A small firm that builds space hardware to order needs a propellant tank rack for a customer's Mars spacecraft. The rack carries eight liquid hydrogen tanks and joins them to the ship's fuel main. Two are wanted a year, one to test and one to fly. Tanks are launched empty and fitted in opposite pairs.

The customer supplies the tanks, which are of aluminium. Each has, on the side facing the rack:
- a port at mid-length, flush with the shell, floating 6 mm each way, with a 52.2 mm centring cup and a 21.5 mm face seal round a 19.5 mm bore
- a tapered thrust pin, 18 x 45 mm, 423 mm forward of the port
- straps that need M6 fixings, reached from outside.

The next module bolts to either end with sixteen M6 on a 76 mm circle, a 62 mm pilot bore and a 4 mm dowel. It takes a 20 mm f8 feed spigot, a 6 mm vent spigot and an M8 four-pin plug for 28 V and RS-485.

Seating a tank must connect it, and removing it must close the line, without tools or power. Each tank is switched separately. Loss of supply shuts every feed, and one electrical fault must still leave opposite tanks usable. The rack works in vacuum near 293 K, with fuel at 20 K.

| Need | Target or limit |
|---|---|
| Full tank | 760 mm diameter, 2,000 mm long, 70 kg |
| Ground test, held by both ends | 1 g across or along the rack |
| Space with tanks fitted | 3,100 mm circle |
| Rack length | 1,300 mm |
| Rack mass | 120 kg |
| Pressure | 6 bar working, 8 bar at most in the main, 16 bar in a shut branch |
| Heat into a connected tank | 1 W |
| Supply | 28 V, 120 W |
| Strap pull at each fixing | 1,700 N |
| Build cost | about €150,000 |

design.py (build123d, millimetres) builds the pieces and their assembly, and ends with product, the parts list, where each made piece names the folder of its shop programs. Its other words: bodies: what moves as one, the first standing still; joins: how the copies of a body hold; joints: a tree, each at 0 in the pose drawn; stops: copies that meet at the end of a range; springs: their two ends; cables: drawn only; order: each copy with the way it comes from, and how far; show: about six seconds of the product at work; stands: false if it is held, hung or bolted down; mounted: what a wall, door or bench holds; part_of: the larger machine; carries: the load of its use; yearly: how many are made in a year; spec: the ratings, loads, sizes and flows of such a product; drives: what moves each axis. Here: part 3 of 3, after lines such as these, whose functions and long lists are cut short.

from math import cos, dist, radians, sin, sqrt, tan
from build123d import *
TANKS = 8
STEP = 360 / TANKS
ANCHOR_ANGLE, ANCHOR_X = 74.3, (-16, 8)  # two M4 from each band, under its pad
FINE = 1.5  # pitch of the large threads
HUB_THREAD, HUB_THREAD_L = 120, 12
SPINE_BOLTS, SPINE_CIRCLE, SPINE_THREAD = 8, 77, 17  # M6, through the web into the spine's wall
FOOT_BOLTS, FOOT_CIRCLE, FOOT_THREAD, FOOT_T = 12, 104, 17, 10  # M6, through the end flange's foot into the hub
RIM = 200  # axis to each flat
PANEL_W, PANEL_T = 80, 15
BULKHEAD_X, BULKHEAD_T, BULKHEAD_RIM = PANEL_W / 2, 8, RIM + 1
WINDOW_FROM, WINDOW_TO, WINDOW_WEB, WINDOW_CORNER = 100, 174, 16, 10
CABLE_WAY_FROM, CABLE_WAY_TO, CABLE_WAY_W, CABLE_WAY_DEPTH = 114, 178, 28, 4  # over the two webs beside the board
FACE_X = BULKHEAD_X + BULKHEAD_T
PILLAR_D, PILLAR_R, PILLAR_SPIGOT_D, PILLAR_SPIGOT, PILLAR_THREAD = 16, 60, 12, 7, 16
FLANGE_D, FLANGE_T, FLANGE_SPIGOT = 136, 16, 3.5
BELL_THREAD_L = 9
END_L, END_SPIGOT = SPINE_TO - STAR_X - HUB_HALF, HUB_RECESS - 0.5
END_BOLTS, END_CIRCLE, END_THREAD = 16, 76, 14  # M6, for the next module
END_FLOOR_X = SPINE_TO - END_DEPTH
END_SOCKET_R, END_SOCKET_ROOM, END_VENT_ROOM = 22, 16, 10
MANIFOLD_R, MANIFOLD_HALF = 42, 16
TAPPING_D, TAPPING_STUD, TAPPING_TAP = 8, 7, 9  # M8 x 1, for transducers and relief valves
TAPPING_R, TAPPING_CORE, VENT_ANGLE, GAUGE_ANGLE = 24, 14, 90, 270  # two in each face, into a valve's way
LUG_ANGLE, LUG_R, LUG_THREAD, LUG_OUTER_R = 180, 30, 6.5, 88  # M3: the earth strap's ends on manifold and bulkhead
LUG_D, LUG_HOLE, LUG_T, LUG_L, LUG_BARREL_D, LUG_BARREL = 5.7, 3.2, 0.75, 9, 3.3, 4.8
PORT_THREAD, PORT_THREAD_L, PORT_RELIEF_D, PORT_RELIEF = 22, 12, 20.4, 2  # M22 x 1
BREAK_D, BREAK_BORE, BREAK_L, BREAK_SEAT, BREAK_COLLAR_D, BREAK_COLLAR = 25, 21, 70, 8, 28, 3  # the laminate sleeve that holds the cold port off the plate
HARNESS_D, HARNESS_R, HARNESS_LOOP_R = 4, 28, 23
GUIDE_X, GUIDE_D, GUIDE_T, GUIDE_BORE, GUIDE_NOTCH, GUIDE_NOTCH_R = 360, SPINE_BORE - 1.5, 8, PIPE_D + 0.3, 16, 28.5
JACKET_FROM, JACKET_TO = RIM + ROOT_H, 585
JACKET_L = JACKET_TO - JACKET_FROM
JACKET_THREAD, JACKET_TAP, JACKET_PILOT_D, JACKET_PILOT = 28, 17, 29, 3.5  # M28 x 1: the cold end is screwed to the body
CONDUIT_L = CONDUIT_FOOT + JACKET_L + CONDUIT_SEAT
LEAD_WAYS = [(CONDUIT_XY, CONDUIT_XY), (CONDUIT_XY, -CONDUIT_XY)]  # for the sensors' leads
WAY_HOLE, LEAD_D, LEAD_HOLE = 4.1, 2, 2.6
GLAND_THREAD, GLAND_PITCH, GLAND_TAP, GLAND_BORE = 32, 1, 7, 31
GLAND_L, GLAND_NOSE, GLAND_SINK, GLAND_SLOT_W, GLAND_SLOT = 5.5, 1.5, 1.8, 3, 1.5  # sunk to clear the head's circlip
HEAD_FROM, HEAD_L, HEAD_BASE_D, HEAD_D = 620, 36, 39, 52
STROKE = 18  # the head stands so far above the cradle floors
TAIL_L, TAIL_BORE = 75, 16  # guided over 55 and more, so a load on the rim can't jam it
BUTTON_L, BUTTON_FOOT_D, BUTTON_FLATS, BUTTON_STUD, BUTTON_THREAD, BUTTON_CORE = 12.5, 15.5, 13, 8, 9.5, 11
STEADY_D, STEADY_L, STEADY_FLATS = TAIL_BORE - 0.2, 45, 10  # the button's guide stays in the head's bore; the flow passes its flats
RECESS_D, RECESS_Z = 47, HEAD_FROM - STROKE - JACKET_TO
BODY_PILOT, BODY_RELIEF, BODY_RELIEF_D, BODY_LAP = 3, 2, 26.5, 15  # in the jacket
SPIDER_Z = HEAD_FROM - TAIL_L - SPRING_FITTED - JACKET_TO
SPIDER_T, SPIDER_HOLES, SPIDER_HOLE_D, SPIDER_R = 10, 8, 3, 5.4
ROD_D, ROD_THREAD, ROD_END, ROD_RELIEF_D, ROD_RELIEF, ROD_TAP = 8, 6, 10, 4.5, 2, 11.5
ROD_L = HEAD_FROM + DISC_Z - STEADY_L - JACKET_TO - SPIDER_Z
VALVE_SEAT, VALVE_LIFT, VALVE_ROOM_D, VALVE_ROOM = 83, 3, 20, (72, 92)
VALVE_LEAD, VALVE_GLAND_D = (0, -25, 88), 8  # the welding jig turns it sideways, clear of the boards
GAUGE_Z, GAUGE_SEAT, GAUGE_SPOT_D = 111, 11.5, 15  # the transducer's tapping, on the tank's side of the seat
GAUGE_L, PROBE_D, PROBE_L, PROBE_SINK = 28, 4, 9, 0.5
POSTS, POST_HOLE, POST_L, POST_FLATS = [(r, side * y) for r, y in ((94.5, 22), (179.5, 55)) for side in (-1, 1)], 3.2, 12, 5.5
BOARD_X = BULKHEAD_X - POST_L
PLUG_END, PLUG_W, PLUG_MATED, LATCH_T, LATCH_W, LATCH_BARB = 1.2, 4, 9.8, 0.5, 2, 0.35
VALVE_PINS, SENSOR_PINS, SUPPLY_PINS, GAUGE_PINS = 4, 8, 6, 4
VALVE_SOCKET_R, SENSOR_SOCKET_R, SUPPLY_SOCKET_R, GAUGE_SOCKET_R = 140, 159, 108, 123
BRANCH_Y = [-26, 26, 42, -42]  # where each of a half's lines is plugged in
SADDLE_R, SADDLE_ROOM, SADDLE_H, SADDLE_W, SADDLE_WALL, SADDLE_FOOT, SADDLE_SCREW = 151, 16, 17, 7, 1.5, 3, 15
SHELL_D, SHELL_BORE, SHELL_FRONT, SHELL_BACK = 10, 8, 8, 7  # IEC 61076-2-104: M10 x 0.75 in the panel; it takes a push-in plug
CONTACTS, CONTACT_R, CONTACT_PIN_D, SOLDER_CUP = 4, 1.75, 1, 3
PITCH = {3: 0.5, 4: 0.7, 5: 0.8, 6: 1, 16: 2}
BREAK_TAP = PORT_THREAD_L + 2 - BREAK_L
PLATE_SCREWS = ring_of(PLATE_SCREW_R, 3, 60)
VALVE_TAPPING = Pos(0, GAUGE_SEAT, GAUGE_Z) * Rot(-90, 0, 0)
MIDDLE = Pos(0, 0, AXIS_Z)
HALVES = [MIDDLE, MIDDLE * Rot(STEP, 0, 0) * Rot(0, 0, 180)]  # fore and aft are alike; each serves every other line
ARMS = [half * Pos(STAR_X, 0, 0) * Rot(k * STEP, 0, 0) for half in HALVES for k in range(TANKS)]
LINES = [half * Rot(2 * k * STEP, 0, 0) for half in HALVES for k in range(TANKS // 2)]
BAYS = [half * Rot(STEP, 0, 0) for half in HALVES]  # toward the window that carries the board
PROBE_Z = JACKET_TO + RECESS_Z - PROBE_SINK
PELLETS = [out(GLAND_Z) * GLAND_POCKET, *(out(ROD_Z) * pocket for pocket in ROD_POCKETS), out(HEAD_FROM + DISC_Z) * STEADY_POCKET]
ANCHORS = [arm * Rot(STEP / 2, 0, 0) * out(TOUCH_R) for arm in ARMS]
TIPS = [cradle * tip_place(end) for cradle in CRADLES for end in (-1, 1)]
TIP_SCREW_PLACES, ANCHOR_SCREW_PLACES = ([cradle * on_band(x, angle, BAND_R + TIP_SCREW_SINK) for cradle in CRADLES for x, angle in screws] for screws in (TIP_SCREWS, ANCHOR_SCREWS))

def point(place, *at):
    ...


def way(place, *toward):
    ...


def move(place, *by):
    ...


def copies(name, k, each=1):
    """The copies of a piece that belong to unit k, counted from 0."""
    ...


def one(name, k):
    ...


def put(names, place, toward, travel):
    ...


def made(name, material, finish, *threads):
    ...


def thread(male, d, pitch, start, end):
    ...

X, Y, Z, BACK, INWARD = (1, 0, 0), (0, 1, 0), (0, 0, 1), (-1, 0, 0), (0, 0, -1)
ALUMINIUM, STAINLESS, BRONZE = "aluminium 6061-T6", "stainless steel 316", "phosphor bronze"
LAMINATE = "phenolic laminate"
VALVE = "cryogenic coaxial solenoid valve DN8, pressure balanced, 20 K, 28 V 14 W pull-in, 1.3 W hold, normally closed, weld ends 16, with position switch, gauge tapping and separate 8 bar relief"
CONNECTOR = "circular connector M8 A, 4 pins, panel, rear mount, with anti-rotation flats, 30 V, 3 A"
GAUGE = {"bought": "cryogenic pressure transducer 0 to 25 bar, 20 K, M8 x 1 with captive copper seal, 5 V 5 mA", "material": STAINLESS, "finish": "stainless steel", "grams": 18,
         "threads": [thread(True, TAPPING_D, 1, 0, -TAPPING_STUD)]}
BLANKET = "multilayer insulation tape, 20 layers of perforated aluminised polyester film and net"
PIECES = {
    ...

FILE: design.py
    **made("Hub collar", ALUMINIUM, "brass", thread(False, HUB_THREAD, FINE, 0, HUB_THREAD_L - 1)),
    **made("Spine tube", ALUMINIUM, "white paint"),
    **made("Spine flange", ALUMINIUM, "white paint", thread(True, FLANGE_D, FINE, 0, FLANGE_T)),
    **made("Bell", ALUMINIUM, "#62626a paint", thread(False, FLANGE_D, FINE, 0, BELL_THREAD_L)),
    **made("End flange", ALUMINIUM, "white paint", thread(True, HUB_THREAD, FINE, -END_L, FOOT_T - END_L)),
    **made("Port plate", ALUMINIUM, "aluminium"),
    **made("Port sleeve", LAMINATE, "brown plastic", thread(False, PORT_THREAD, 1, -BREAK_L, BREAK_TAP)),
    **made("End cap", "acetal (POM)", "white plastic"),
    **made("Bulkhead", ALUMINIUM, "#38382c paint"),
    **made("Cover", ALUMINIUM, "#585858 paint"),
    **made("Rim panel", ALUMINIUM, "#6c6c6c paint"),
    **made("Pillar", ALUMINIUM, "aluminium"),
    **made("Manifold", STAINLESS, "stainless steel"),
    **made("Manifold mount", LAMINATE, "brown plastic"),
    **made("Feed pipe", STAINLESS, "stainless steel"),
    **made("Pipe guide", LAMINATE, "brown plastic"),
    **made("Feed port", STAINLESS, "stainless steel", thread(True, PORT_THREAD, 1, PORT_RELIEF - BREAK_L, PORT_THREAD_L - BREAK_L)),
    **made("Vent pipe", STAINLESS, "stainless steel"),
    **made("Line root", STAINLESS, "copper"),
    **made("Root sleeve", STAINLESS, "brass"),
    **made("Line jacket", LAMINATE, "#3a3a3c plastic", thread(False, JACKET_THREAD, 1, JACKET_L - JACKET_TAP, JACKET_L - JACKET_PILOT)),
    **made("Line pipe", STAINLESS, "stainless steel"),
    **made("Coupling body", STAINLESS, "brass", thread(False, ROD_THREAD, 1, SPIDER_Z - SPIDER_T, SPIDER_Z), thread(False, GLAND_THREAD, GLAND_PITCH, RECESS_Z - GLAND_TAP, RECESS_Z),
           thread(True, JACKET_THREAD, 1, -BODY_LAP, -BODY_PILOT - BODY_RELIEF)),
    **made("Gland ring", STAINLESS, "stainless steel", thread(True, GLAND_THREAD, GLAND_PITCH, GLAND_NOSE, GLAND_L)),
    **made("Lantern ring", STAINLESS, "stainless steel"),
    **made("Coupling head", BRONZE, "copper"),
    **made("Target washer", "stainless steel 430", "stainless steel"),
    **made("Head guard", LAMINATE, "brown plastic"),
    **made("Coupling button", BRONZE, "copper", thread(False, ROD_THREAD, 1, -BUTTON_L, BUTTON_THREAD - BUTTON_L)),
    **made("Button seal", "PTFE", "white plastic"),
    **made("Button guide", STAINLESS, "stainless steel", thread(False, ROD_THREAD, 1, -STEADY_L, ROD_TAP - STEADY_L), thread(True, ROD_THREAD, 1, ROD_RELIEF, BUTTON_STUD)),
    **made("Button rod", STAINLESS, "stainless steel", *[thread(True, ROD_THREAD, 1, end * (ROD_L / 2 + ROD_RELIEF), end * (ROD_L / 2 + ROD_END)) for end in (-1, 1)]),
    **made("Coupling spring", "stainless steel 304", "stainless steel"),
    **made("Driver board", "FR4", "green plastic"),
    "Conduit": {"bought": f"convoluted stainless conduit 7 x 4.6, wall 0.2, {CONDUIT_L} long, plain ends", "material": STAINLESS, "finish": "stainless steel", "grams": 13},
    "Bellows": {"bought": "metal bellows DN20 x 40, weld ends 25 x 1.5, 16 bar", "material": STAINLESS, "finish": "stainless steel", "grams": 35},
    "Line bellows": {"bought": "metal bellows DN15 x 42, weld ends 16 x 0.5, 25 bar", "material": STAINLESS, "finish": "stainless steel", "grams": 12},
    "Valve case": {"bought": VALVE, "material": STAINLESS, "finish": "stainless steel", "grams": 480,
                   "threads": [{"male": False, "d": TAPPING_D, "pitch": 1, "from": point(VALVE_TAPPING, 0, 0, 0), "to": point(VALVE_TAPPING, 0, 0, -TAPPING_TAP)}]},
    "Valve poppet": {"bought": VALVE, "material": "stainless steel 430", "finish": "blackened steel", "grams": 10},
    "Relief valve": {"bought": "cryogenic in-line relief valve, opens at 7 bar, orifice 2.5, 20 K, M8 x 1 with captive copper seal, weld end 6 x 0.5", "material": STAINLESS, "finish": "stainless steel", "grams": 32,
                     "threads": [thread(True, TAPPING_D, 1, 0, -TAPPING_STUD)]},
    **{f"{use} blanket": {"bought": BLANKET, "material": "PET", "finish": "aluminium", "grams": grams} for use, grams in (("Manifold", 7), ("Valve", 6), ("Line", 6), ("Pipe", 11), ("Port", 7), ("Jacket", 26))},
    "Tail seal": {"bought": "spring-energised PTFE rod seal 22 x 26 x 3, flanged heel, cobalt alloy spring, 20 K, 25 bar, light spring", "material": "PTFE", "finish": "white plastic", "grams": 1, "flexible": True},
    "Locking pellet": {"bought": "PCTFE thread-locking pellet 2 x 1.8", "material": "PTFE", "finish": "white plastic", "grams": 0.013},
    "Earth spring": {"bought": "canted-coil contact spring 40 x 1.6, wire 0.2, beryllium copper, tin plated", "material": "beryllium copper", "finish": "tin", "grams": 0.4, "flexible": True},
    "Earth lug": {"bought": "crimp ring terminal M3, bare, 0.5-1.5 mm2", "material": "copper, tinned", "finish": "tin", "grams": 0.42},
    "Cap seal": {"bought": "ORING 59x1.5", "material": "silicone", "finish": "white rubber"},  # 50 Shore A: the cap draws out with about 20 N
    "Pressure transducer": GAUGE, "Manifold transducer": GAUGE,
    "Coupling switch": {"bought": "steel-sensing reed switch 4 x 9 with bias magnet, range 1.5, 20 K, 5 V 1 mA", "material": STAINLESS, "finish": "stainless steel", "grams": 0.7},
    "Temperature probe": {"bought": "cryogenic Pt1000 temperature sensor 4 x 9, 20 K", "material": STAINLESS, "finish": "stainless steel", "grams": 0.7},
    "Lead grommet": {"bought": "silicone push-in grommet for a 4.5 hole, grips a lead of 2", "material": "silicone", "finish": "black rubber", "grams": 0.2},
    **{f"{use} {part}": {"bought": f"Harwin Datamate L-Tek latching header with its plug, {pins} pins, 3 A, -55 to 125 C", "material": "PPS-GF40", "finish": "black plastic", "grams": round(0.1 * pins, 2)}
       for use, pins in (("Valve", VALVE_PINS), ("Sensor", SENSOR_PINS), ("Supply", SUPPLY_PINS), ("Gauge", GAUGE_PINS)) for part in ("socket", "plug")},
    "Connector shell": {"bought": CONNECTOR, "material": "brass, nickel plated", "finish": "nickel", "grams": 4.5, "threads": [thread(True, 10, 0.75, 0, 8), thread(False, 8, 1, 1, 8)]},
    "Connector insert": {"bought": CONNECTOR, "material": "pa66", "finish": "black plastic", "grams": 0.7},
    "Connector contacts": {"bought": CONNECTOR, "material": "brass, gold plated", "finish": "gold", "grams": 0.6},
    "Connector nut": {"bought": CONNECTOR, "material": "brass, nickel plated", "finish": "nickel", "grams": 1, "threads": [thread(False, 10, 0.75, 2, 4.5)]},
    "Cable saddle": {"bought": "nylon wire saddle 16 x 12, screw foot M3", "material": "PA6", "finish": "white plastic", "grams": 1.2},
    "Board standoff": {"bought": "hexagon standoff M3 x 12, female-female, 5.5 across flats, brass", "material": "brass", "finish": "brass", "grams": 2.11,
                       "threads": [thread(False, 3, PITCH[3], end, POST_L / 2) for end in (0, POST_L)]},
    **{name: {"bought": f"shaft circlip DIN 471 {size}", "material": "stainless spring steel 301", "finish": "stainless steel", "grams": grams, "flexible": True}
       for name, size, grams in (("Target circlip", "22 x 1.2, groove 21 x 1.3", 1.535), ("Port circlip", "25 x 1.2, groove 23.9 x 1.3", 1.838))},
    # The screws are of grade A4-80.
    **{name: {"bought": size, "finish": "stainless steel"} for name, size in {
        "Board screw": "ISO4762 M3x6", "Earth screw": "ISO4762 M3x6", "Standoff screw": "ISO4762 M3x12", "Saddle screw": "ISO4762 M3x8", "Root screw": "ISO4762 M4x12", "Plate screw": "ISO4762 M4x12",
        "Flange screw": "ISO4762 M6x30", "Spine screw": "ISO4762 M6x25", "Foot screw": "ISO4762 M6x25", "Stem screw": "ISO4762 M16x70", "Stem washer": "ISO7089 M16",
        "Panel screw": "ISO10642 M4x16", "Tip screw": "ISO10642 M4x14", "Anchor screw": "ISO10642 M4x12", "Shoe screw": "ISO10642 M5x16",
        "Cover dowel": "ISO2338 4x12", "Plate dowel": "ISO2338 4x12", "Flange dowel": "ISO2338 6x20", "Hub dowel": "ISO2338 6x40"}.items()},
}


def line_joins(k):
    """The butt joints are orbital welds and the valve's neck a TIG fillet. The jacket is bonded at its warm end; its cold thread is locked with
    cryogenic epoxy. Conduits and sleeve are set in silver-filled epoxy, which earths them; the sensors are potted."""
    root, body, jacket, pipe, bellows, valve = (one(name, k) for name in ("Line root", "Coupling body", "Line jacket", "Line pipe", "Line bellows", "Valve case"))
    pockets = (one("Gland ring", k), one("Button rod", k), one("Button rod", k), one("Button guide", k))
    return [[body, bellows, "weld"], [bellows, pipe, "weld"], [pipe, valve, "weld"], [valve, "Manifold-1", "weld"],
            [jacket, root, "glue"], [one("Root sleeve", k), jacket, "glue"], *([conduit, end, "glue"] for conduit in copies("Conduit", k, 4) for end in (root, body)),
            [one("Line blanket", k), pipe, "glue"], [one("Valve blanket", k), valve, "glue"],
            [one("Head guard", k), body, "glue"], [one("Jacket blanket", k), body, "glue"],
            [one("Coupling switch", k), body, "glue"], [one("Temperature probe", k), body, "glue"],
            *([grommet, one("Rim panel", k), "press"] for grommet in copies("Lead grommet", k, 2)),
            *([pellet, piece, "press"] for pellet, piece in zip(copies("Locking pellet", k, len(PELLETS)), pockets)),
            *(join for use in ("Valve", "Sensor") for join in plug_joins(use, k, 2 * k // TANKS))]


def plug_joins(use, k, board):
    return [[one(f"{use} socket", k), one("Driver board", board), "solder"], [one(f"{use} plug", k), one(f"{use} socket", k), "snap"]]


def pad_of(k):
    return one("Grip pad", k) if k < TANKS else one("Slide pad", k - TANKS)


def arm_joins(k):
    """Bonded with structural epoxy, in a flat jig that holds each cradle true to the hub's dowel; the pads with a silicone adhesive that peels, since the screws lie under them.
    A spot of silver-filled epoxy on bare metal earths each sleeve, rib and tip fitting."""
    band, spoke = one("Cradle band", k), one("Spoke", k)
    return [*([one(name, k), spoke, "glue"] for name in ("Socket stem", "Socket sleeve", "Spoke shoe")),
            *([copy, band, "glue"] for copy in (*copies("Cradle rib", k, 2), *copies("Tip fitting", k, 2), pad_of(k))),
            *([[one("Thrust socket", k), one("Spoke shoe", k), "press"]] if k < TANKS else [])]


def half_joins(k):
    """The pipes' butt joints are orbital welds, the spine's a TIG fillet; the connector comes potted. The port sleeve's thread is locked with cryogenic epoxy."""
    pairs = [("Feed pipe", "Bellows", "weld"), ("Bellows", "Feed port", "weld"), ("Relief valve", "Vent pipe", "weld"), ("Spine tube", "Spine flange", "weld"), ("Pipe guide", "Feed pipe", "glue"),
             ("Pipe blanket", "Feed pipe", "glue"), ("Port blanket", "Feed pipe", "glue"),
             ("Cover dowel", "Bulkhead", "press"), ("Flange dowel", "Bulkhead", "press"), ("Hub dowel", "Star hub", "press"), ("Plate dowel", "End flange", "press"), ("Cap seal", "End flange", "press"),
             ("Connector insert", "Connector shell", "glue"), ("Connector contacts", "Connector insert", "glue")]
    return [["Manifold-1", one("Feed pipe", k), "weld"], *([one(a, k), one(b, k), how] for a, b, how in pairs), *plug_joins("Supply", k, k), *plug_joins("Gauge", k, k)]


def wound(names):
    return {"put": names, "in_place": "wound"}


def garter(n):
    """An earth spring is stretched open by 7 % to pass over its plug."""
    return {"put": copies("Earth spring", n), "in_place": "opened"}


def line_groups(k):
    """The rod's two joints are tightened to 2.5 N m and the button to 2, so the button comes off first."""
    line = LINES[k]
    inner_seal, outer_seal = copies("Tail seal", k, 2)
    gland_pellet, *rod_pellets, guide_pellet = copies("Locking pellet", k, len(PELLETS))
    welded = [{"put": copies("Coupling body", k)}, put(copies("Line bellows", k), line, INWARD, 10), put(copies("Line pipe", k), line, INWARD, 10)]
    fitted = [{"put": [f"@welded line {k + 1}"]}, wound(copies("Line blanket", k)),
              *(put(names, line, INWARD, travel) for names, travel in ((copies("Line jacket", k), 420), (copies("Conduit", k, 4), 420), (copies("Root sleeve", k), 80), (copies("Line root", k), 60))),
              put(copies("Head guard", k), line, Z, 40), wound(copies("Jacket blanket", k)),
              put([one("Coupling switch", k), one("Temperature probe", k)], line, Z, 40),
              *(put([copy], line, Z, 40) for copy in (inner_seal, one("Lantern ring", k), outer_seal, f"@gland {k + 1}")),
              put(copies("Coupling spring", k), line, Z, 150), put([f"@rod {k + 1}"], line, Z, 160), put([f"@head {k + 1}"], line, Z, 110),
              put(copies("Button seal", k), line, Z, 20), put(copies("Coupling button", k), line, Z, 20),
              put(copies("Rim panel", k), line, INWARD, 30), put(copies("Root screw", k, 4), line, INWARD, 35)]
    return [{"group": f"welded line {k + 1}", "steps": welded},
            {"group": f"head {k + 1}", "steps": [{"put": copies("Coupling head", k)}, put(copies("Target washer", k), line, INWARD, 80), put(copies("Target circlip", k), line, INWARD, 80)]},
            {"group": f"gland {k + 1}", "steps": [{"put": copies("Gland ring", k)}, put([gland_pellet], line, Y, 5)]},
            {"group": f"rod {k + 1}", "steps": [{"put": copies("Button rod", k)}, put(rod_pellets, line, X, 5), put(copies("Button guide", k), line, Z, 15), put([guide_pellet], line, X, 8)]},
            {"group": f"line {k + 1}", "steps": fitted}, {"group": f"valve {k + 1}", "steps": [{"put": [one("Valve case", k), one("Valve poppet", k)]}]}]


def cradle_group(k):
    arm = ARMS[k]
    steps = [{"put": copies("Cradle band", k)}, put(copies("Cradle rib", k, 2), arm, INWARD, 300), put(copies("Spoke shoe", k), arm, INWARD, 20), garter(2 * k + 1)]
    steps += [put(copies("Thrust socket", k), arm, Z, 25)] if k < TANKS else []
    return {"group": f"cradle {k + 1}", "steps": [*steps, put(copies("Shoe screw", k, 4), arm, Z, 20)]}

def half_groups(h):
    half, arms = HALVES[h], range(h * TANKS, (h + 1) * TANKS)
    star = [{"put": copies("Star hub", h)}, put(copies("Hub dowel", h), half, X, 35), put([one("Hub collar", 2 * h)], half, BACK, 30)]
    for k in arms:
        stem, washer, screw, sleeve, spoke = (put(copies(name, k), ARMS[k], Z, travel) for name, travel in (("Socket stem", 15), ("Stem washer", 80), ("Stem screw", 120), ("Socket sleeve", 60), ("Spoke", 65)))
        star += [stem, washer, screw, garter(2 * k), sleeve, spoke]
    star += [put([f"@cradle {k + 1}"], ARMS[k], Z, 60) for k in arms]
    star += [put([one("Tip screw", n)], TIP_SCREW_PLACES[n], Z, 20) for k in arms for n in (2 * k, 2 * k + 1)]
    star += [put(copies("Strap anchor", k), ANCHORS[k], Z, 30) for k in arms]
    star += [put(copies("Anchor screw", n, len(ANCHOR_X)), ANCHOR_SCREW_PLACES[n * len(ANCHOR_X)], Z, 20) for k in arms for n in (2 * k, 2 * k + 1)]
    star += [put([pad_of(k)], ARMS[k], Z, 300) for k in arms]
    star += [put([one("Tip fitting", n)], TIPS[n], INWARD, 15) for k in arms for n in (2 * k, 2 * k + 1)]
    sockets = copies("Valve socket", h, 4) + copies("Sensor socket", h, 4) + copies("Supply socket", h) + copies("Gauge socket", h)
    board = [{"put": copies("Driver board", h)}, put(sockets, half, X, 10), put(copies("Board standoff", h, len(POSTS)), half, X, 10), put(copies("Board screw", h, len(POSTS)), half, BACK, 10)]
    bulkhead = [{"put": copies("Bulkhead", h)}, put([one("Cover dowel", h), one("Flange dowel", h)], half, X, 15), put(copies("Cable saddle", h, 2), half, BACK, 10),
                put(copies("Saddle screw", h, 2), half, BACK, 25), put([f"@board {h + 1}"], half, BACK, 20), put(copies("Standoff screw", h, len(POSTS)), half, X, 15)]
    return [{"group": f"board {h + 1}", "steps": board}, {"group": f"bulkhead {h + 1}", "steps": bulkhead},
            {"group": f"relief {h + 1}", "steps": [{"put": copies("Relief valve", h)}, put(copies("Vent pipe", h), half, X, 10)]},
            {"group": f"cap {h + 1}", "steps": [{"put": copies("End cap", h)}, put(copies("Cap seal", h), half, BACK, 10)]},
            {"group": f"spine {h + 1}", "steps": [{"put": copies("Spine flange", h)}, put(copies("Spine tube", h), half, X, 15)]},
            {"group": f"end {h + 1}", "steps": [{"put": copies("End flange", h)}, put(copies("Plate dowel", h), half, X, 45)]},
            {"group": f"plate {h + 1}", "steps": [{"put": copies("Port plate", h)}, put([one(f"Connector {part}", h) for part in ("shell", "insert", "contacts")], half, BACK, 15),
                                                  put(copies("Connector nut", h), half, X, 15)]},
            *(cradle_group(k) for k in arms), {"group": f"star {h + 1}", "steps": star}]


def final_order():
    """Valves and lines are welded in a jig that holds the rim panels where the bulkheads will; the core is then cold-shocked and helium tested.
    Each harness comes with its socket potted on. It is laid along the feed pipe before the spine goes on, its plug through the mount's hole.
    Its slack lets the socket reach out through the end flange, where it is nutted into the port plate."""
    steps = [{"put": ["Manifold-1"]}, *(put([f"@valve {k + 1}"], line, Z, 15) for k, line in enumerate(LINES))]
    for name, travel in (("Feed pipe", 10), ("Manifold transducer", 30), ("Manifold mount", 420), ("Pipe guide", 80), ("Bellows", 10), ("Feed port", 10), ("Port sleeve", 100)):
        steps += [put(copies(name, h), half, X, travel) for h, half in enumerate(HALVES)]
    steps += [put([f"@line {k + 1}"], line, Z, 30) for k, line in enumerate(LINES)]
    for k, line in enumerate(LINES):
        steps += [{"put": copies("Pressure transducer", k), "path": [move(line, 0, 10, 0), move(line, 80, 0, 0)]},
                  *({"put": [grommet], "path": [move(line, 0, 0, -16), move(line, 80, 0, 0)]} for grommet in copies("Lead grommet", k, 2))]
    steps += [{"put": [f"@relief {h + 1}"], "path": [move(half, 36, 0, 0), move(half, 0, -40, 0)]} for h, half in enumerate(HALVES)]
    steps += [wound(names) for names in (["Manifold blanket-1"], copies("Valve blanket", 0, TANKS), copies("Pipe blanket", 0, 2), copies("Port blanket", 0, 2))]
    steps += [put(["@bulkhead 2"], HALVES[1], X, 565), put(copies("Pillar", 0, TANKS), MIDDLE, X, 100), put(["@bulkhead 1"], MIDDLE, X, 565)]
    for h, half in enumerate(HALVES):
        plugs = copies("Supply plug", h) + copies("Gauge plug", h) + copies("Valve plug", h, 4) + copies("Sensor plug", h, 4)
        steps += [put(names, half, X, travel) for names, travel in (
            (copies("Panel screw", h, 2 * TANKS), 20), (plugs, 25), (copies("Earth lug", h, 2), 40), (copies("Earth screw", h, 2), 45),
            ([f"@spine {h + 1}"], 540), (copies("Flange screw", h, TANKS), 45), (copies("Cover", h), 545), (copies("Bell", h), 540),
            ([f"@star {h + 1}"], 255), (copies("Spine screw", h, SPINE_BOLTS), 40), ([f"@end {h + 1}"], 125), (copies("Foot screw", h, FOOT_BOLTS), 30), ([one("Hub collar", 2 * h + 1)], 125),
            ([f"@plate {h + 1}"], 45), (copies("Plate screw", h, len(PLATE_SCREWS)), 40), (copies("Port circlip", h), 30), ([f"@cap {h + 1}"], 15))]
    return steps


def cable(d, finish, *stations):
    return {"d": d, "finish": finish, "through": [["frame", point(place, *at), way(place, *toward)] for place, at, toward in stations]}


PLUG_X = BOARD_X + PLUG_MATED
INNER_X = 27.5  # the cables' plane between the valves and the bulkhead
NEAR_X, FAR_X = 50.5, 47  # their two planes in the cable ways, under the cover
BEND = 10


def line_cables(k):
    """Each rises through the window beside the board and crosses the web to its socket; those of the two far lines first pass a saddle."""
    line, bay, plug_y = LINES[k], BAYS[2 * k // TANKS], -BRANCH_Y[k % len(BRANCH_Y)]
    side, far = (-1 if plug_y > 0 else 1), abs(plug_y) == max(BRANCH_Y)
    x, top, ahead = INNER_X if far else NEAR_X, FAR_X if far else NEAR_X, (0, side, 0)
    web = bay * Rot(side * STEP / 2, 0, 0)

    def run(lane, web_r, plug_r):
        arc = [*((line * Rot(-side * turn * STEP, 0, 0), (x, 0, SADDLE_R + lane), ahead) for turn in (1, 1.5)), (web, (top, -side * 2 * BEND, web_r - 2), ahead)] if far else []
        return [*arc, (web, (top, 0, web_r), ahead), (bay, (top, plug_y - side * (top - PLUG_X), plug_r), ahead), (bay, (PLUG_X, plug_y, plug_r), BACK)]

    def rise(y, z):
        return [(line, (x - BEND, y, z), X), (line, (x, y + side * BEND, z), ahead)]

    def lift(y, z, outward, to):
        """From a gland that points outward along y."""
        return [(line, (0, y, z), (0, outward, 0)), (line, (BEND, y + outward * BEND, z), X), *rise(y + outward * BEND, z if far else to)]

    def drop(lead_x, y, z):
        """From a sensor, down its conduit."""
        return [(line, (lead_x, y, PROBE_Z - PROBE_L), INWARD), (line, (lead_x, y, RIM - PANEL_T), INWARD), *([(line, (x, y + side * 16, z), ahead)] if far else rise(y, z))]

    valve_r = MANIFOLD_R + VALVE_LEAD[2]
    return [cable(3, "red rubber", *lift(VALVE_LEAD[1], valve_r, -1, valve_r + 4), *run(-5, 150 if far else 143, VALVE_SOCKET_R)),
            cable(3, "blue rubber", *lift(GAUGE_SEAT + GAUGE_L, MANIFOLD_R + GAUGE_Z, 1, SENSOR_SOCKET_R + 3), *run(5.5, 174, SENSOR_SOCKET_R + 2.2)),
            *(cable(LEAD_D, "grey rubber", *drop(lead_x, y, 159 + 2 * n), *run(1.5 * n + 0.5, 167 + 2 * n, SENSOR_SOCKET_R - 1.5 + 1.1 * n)) for (lead_x, y), n in zip(LEAD_WAYS, (side, -side)))]


def harness(half, bay):
    """A bight round the pipe behind the port plate, away from the vent, gives 70 mm of slack."""
    bend = 3 * HARNESS_D
    loop_x = END_FLOOR_X - 2 * bend
    loop = [(half * Rot(-angle, 0, 0), (loop_x - steps * bend, 0, HARNESS_LOOP_R), toward) for angle, steps, toward in (
        (0, 0, BACK), (30, 1, Y), (60, 1, Y), (90, 1, Y), (120, 2, BACK), (90, 3, (0, -1, 0)), (60, 3, (0, -1, 0)), (30, 3, (0, -1, 0)), (0, 4, BACK))]
    low, top, rise_r = PLUG_X - bend, PLUG_X + bend, WINDOW_FROM + bend
    return cable(HARNESS_D, "black rubber", (half, (END_FLOOR_X - SHELL_BACK - SOLDER_CUP, 0, END_SOCKET_R), BACK), *loop,
                 (half, (GUIDE_X + GUIDE_T + 5, 0, HARNESS_R), BACK), (half, (PLUG_X, 0, HARNESS_R), BACK), (half, (low, 0, HARNESS_R + bend), Z), (half, (low, 0, rise_r - bend), Z),
                 (half, (PLUG_X, 0, rise_r), X), (half, (top, -bend, rise_r), (0, -1, 0)), (half * Rot(STEP / 2, 0, 0), (top, 0, CABLE_WAY_FROM + 5), (0, -1, 0)),
                 (bay, (top, bend, SUPPLY_SOCKET_R), (0, -1, 0)), (bay, (PLUG_X, 0, SUPPLY_SOCKET_R), BACK))


def gauge_cable(half, bay):
    """From the manifold's transducer round the pipe, back through the harness's hole, and beside the harness to the board."""
    turn_x, low, side = MANIFOLD_HALF + GAUGE_L + BEND, PLUG_X - BEND, 6
    return cable(3, "blue rubber", (half * Rot(GAUGE_ANGLE, 0, 0), (MANIFOLD_HALF + GAUGE_L, 0, TAPPING_R), X),
                 *((half * Rot(angle, 0, 0), (turn_x, 0, HARNESS_R), (0, -1, 0)) for angle in (GAUGE_ANGLE + 25, GAUGE_ANGLE + 55)),
                 (half, (turn_x - BEND, side, HARNESS_R), BACK), (half, (PLUG_X, side, HARNESS_R), BACK), (half, (low, side, HARNESS_R + BEND), Z), (half, (low, side, GAUGE_SOCKET_R - BEND), Z),
                 (half, (PLUG_X, side, GAUGE_SOCKET_R), X), (half, (NEAR_X, side - BEND - 3, GAUGE_SOCKET_R + 2), (0, -1, 0)), (half * Rot(STEP / 2, 0, 0), (NEAR_X, 0, GAUGE_SOCKET_R + 7), (0, -1, 0)),
                 (bay, (NEAR_X, BEND + 3, GAUGE_SOCKET_R), (0, -1, 0)), (bay, (PLUG_X, 0, GAUGE_SOCKET_R), BACK))


def earth_strap(half):
    """Stainless wire rope, which carries little heat: from the manifold over a valve and through a window to the bulkhead."""
    place, lift = half * Rot(LUG_ANGLE, 0, 0), LUG_BARREL_D / 2
    return cable(1.5, "stainless steel", (place, (MANIFOLD_HALF + lift, 0, LUG_R + LUG_L), Z), (place, (INNER_X, 0, PILLAR_R), (1, 0, 3)), (place, (INNER_X + 3, 0, WINDOW_FROM - 2), Z),
                 (place, (BULKHEAD_X + 2, 0, WINDOW_FROM + BEND), X), (place, (FACE_X + lift, 0, WINDOW_FROM + 2), INWARD), (place, (FACE_X + lift, 0, LUG_OUTER_R + LUG_L), INWARD))


def setting(joint, value, lines):
    return {f"{joint} {k + 1}": value for k in lines}


ALL = range(TANKS)
PAIRS = [(0, 2), (1, 3), (4, 6), (5, 7)]  # opposite lines

product = {
    "name": "Mars Explorer propellant tank rack",
    "yearly": 2,
    "part_of": "Mars spacecraft",
    "stands": False,
    # The next module bolts to each end flange, on bare metal. Its pilot carries sprung PTFE seals for the stabs of port and vent, and a floating
    # push-in plug, so its sixteen screws make all three joints and no tool goes inside. Its vent line is open to space, or to a stack on the ground.
    "mounted": copies("End flange", 0, 2),  # the dust caps, drawn in place, come off first
    "pieces": PIECES,
    "bodies": {"frame": ["Manifold-1"], **{f"head {k + 1}": [one(name, k) for name in ("Coupling head", "Target washer", "Target circlip")] for k in ALL}, **{f"poppet {k + 1}": copies("Valve poppet", k) for k in ALL}},
    # The screws are set with a weak thread locker. Bells and collars have none: a nylon patch holds them, and a pin spanner turns them.
    # The couplings' threads are dry-filmed and locked by their pellets.
    "joins": [["Manifold blanket-1", "Manifold-1", "glue"], *(join for joins, count in ((line_joins, TANKS), (arm_joins, 2 * TANKS), (half_joins, 2)) for k in range(count) for join in joins(k))],
    # The tanks are not part of the rack. Each has a tapered thrust pin, 18 x 45, which enters the socket of its gripping cradle before the head
    # is touched. That star is the forward one, so thrust bends the port 2.9 aft and chilling draws it 1.8 forward: the two never add.
    # The port floats 6 each way behind the tank's own valve; a cup of 52.2 centres it on the head's rim before the faces meet. Its sprung face
    # seal, of 21.5 round a bore of 19.5, drives the head onto its stop. Before any tank goes in, a yoke with two half straps is bolted to each
    # anchor; the halves meet in a sprung tensioner on the tank's open side.
    "joints": [*({"name": f"coupling {k + 1}", "type": "slide", "on": "frame", "moves": f"head {k + 1}", "at": point(line, 0, 0, HEAD_FROM), "axis": way(line, *INWARD), "range": [0, STROKE]} for k, line in enumerate(LINES)),
               *({"name": f"valve {k + 1}", "type": "slide", "on": "frame", "moves": f"poppet {k + 1}", "at": point(line, 0, 0, MANIFOLD_R + VALVE_SEAT), "axis": way(line, *INWARD), "range": [0, VALVE_LIFT]} for k, line in enumerate(LINES))],
    "stops": [{"joint": f"{joint} {k + 1}", "at": at, "between": [one(moving, k), one(fixed, k)]} for k in ALL for joint, at, moving, fixed in (
        ("coupling", 0, "Coupling head", "Button seal"), ("coupling", STROKE, "Target washer", "Coupling body"), ("valve", 0, "Valve poppet", "Valve case"), ("valve", VALVE_LIFT, "Valve poppet", "Valve case"))],
    "springs": [{"copy": one("Coupling spring", k), "from": ["frame", point(line, 0, 0, JACKET_TO + SPIDER_Z)], "to": [f"head {k + 1}", point(line, 0, 0, HEAD_FROM - TAIL_L)]} for k, line in enumerate(LINES)],
    # A valve's coil works against 20 N of spring and 10 N of seal drag, whatever the pressures.
    "drives": [{"joint": f"valve {k + 1}", "by": [one("Valve case", k), one("Valve poppet", k)], "rated": 40, "peak": 60, "speed": 100} for k in ALL],
    # Rails: the vehicle gives 28 V, 2.2 A to each half at its connector; each board makes 5 V, 0.1 A from it.
    # Harness (black): 28 V, 0 V and the screened RS-485 pair, from the connector to the board's supply socket.
    # Valve cable (red): the coil, from a bridge driver with a fuse of its own, which chops the current to 0.48 A and lets it fall to 0.15 A
    # within two seconds, by itself, on a warm coil of 56 ohm or a cold one of 0.6; and the position switch to an input.
    # Transducer cables (blue), of each line and of the manifold: 5 V, 0 V and the signal to an analogue input.
    # Leads in the conduits (grey): the coupling switch's dry contact to an input; the temperature probe to an analogue input.
    # Earth: a strap ties the cold core to each bulkhead, and contact springs tie each spoke to its stem and shoe. Threads, countersinks and seats are
    # masked, so every screw bonds its two pieces. The harness's screen ends on the connector's shell and on the board's posts; 0 V bleeds to them.
    # Stop: when the vehicle cuts the 28 V, every valve's spring shuts it. A shut line relieves into the manifold, and that into the two vents.
    "cables": [*(run for k in ALL for run in line_cables(k)), *map(harness, HALVES, BAYS), *map(gauge_cable, HALVES, BAYS), *map(earth_strap, HALVES)],
    "order": [*(group for k in ALL for group in line_groups(k)), *(group for h in (0, 1) for group in half_groups(h)), *final_order()],
    "carries": [*({"on": [one(name, k)], "newtons": 350} for name in ("Slide pad", "Grip pad") for k in ALL),  # half a full tank on each cradle; tanks go on in opposite pairs
                *({"on": [one("Thrust socket", k)], "newtons": 700, "way": list(BACK)} for k in ALL)],  # a full tank at 1 g along the spine; the engines give 0.3 g
    "show": [*({"move": setting("coupling", STROKE, pair), "seconds": 0.7} for pair in PAIRS),  # the tanks seat in opposite pairs
             {"move": setting("valve", VALVE_LIFT, ALL), "seconds": 0.8}, {"move": setting("valve", 0, ALL), "seconds": 0.8}, {"move": setting("coupling", 0, ALL), "seconds": 1.4}],
    "spec": {
        "grams": 106000,
        "volts": 28, "watts": 120,
        "mates": [["End flange-1", f"PCD {END_CIRCLE}"]],
        "loads": [{"in": "Manifold-1", "bar": 8}, {"in": "Line pipe-1", "bar": 16},  # the manifold's reliefs are fully open at 8 bar, and a shut line relieves at 8 over that
                  {"on": "Strap anchor-1", "newtons": 1700, "way": way(ANCHORS[0], *Z)}],  # two straps, with their preload
        # From inside a head to a feed port; the narrowest gap is the valve's lift.
        "flows": [{"of": "liquid hydrogen", "bar": 6, "in": point(LINES[0], 6, 0, HEAD_FROM - TAIL_L / 2), "out": point(MIDDLE, END_FLOOR_X + 10, 0, 0), "open": {"valve 1": VALVE_LIFT}, "shut": {"valve 1": 0}, "bore": 3}],
    },
}
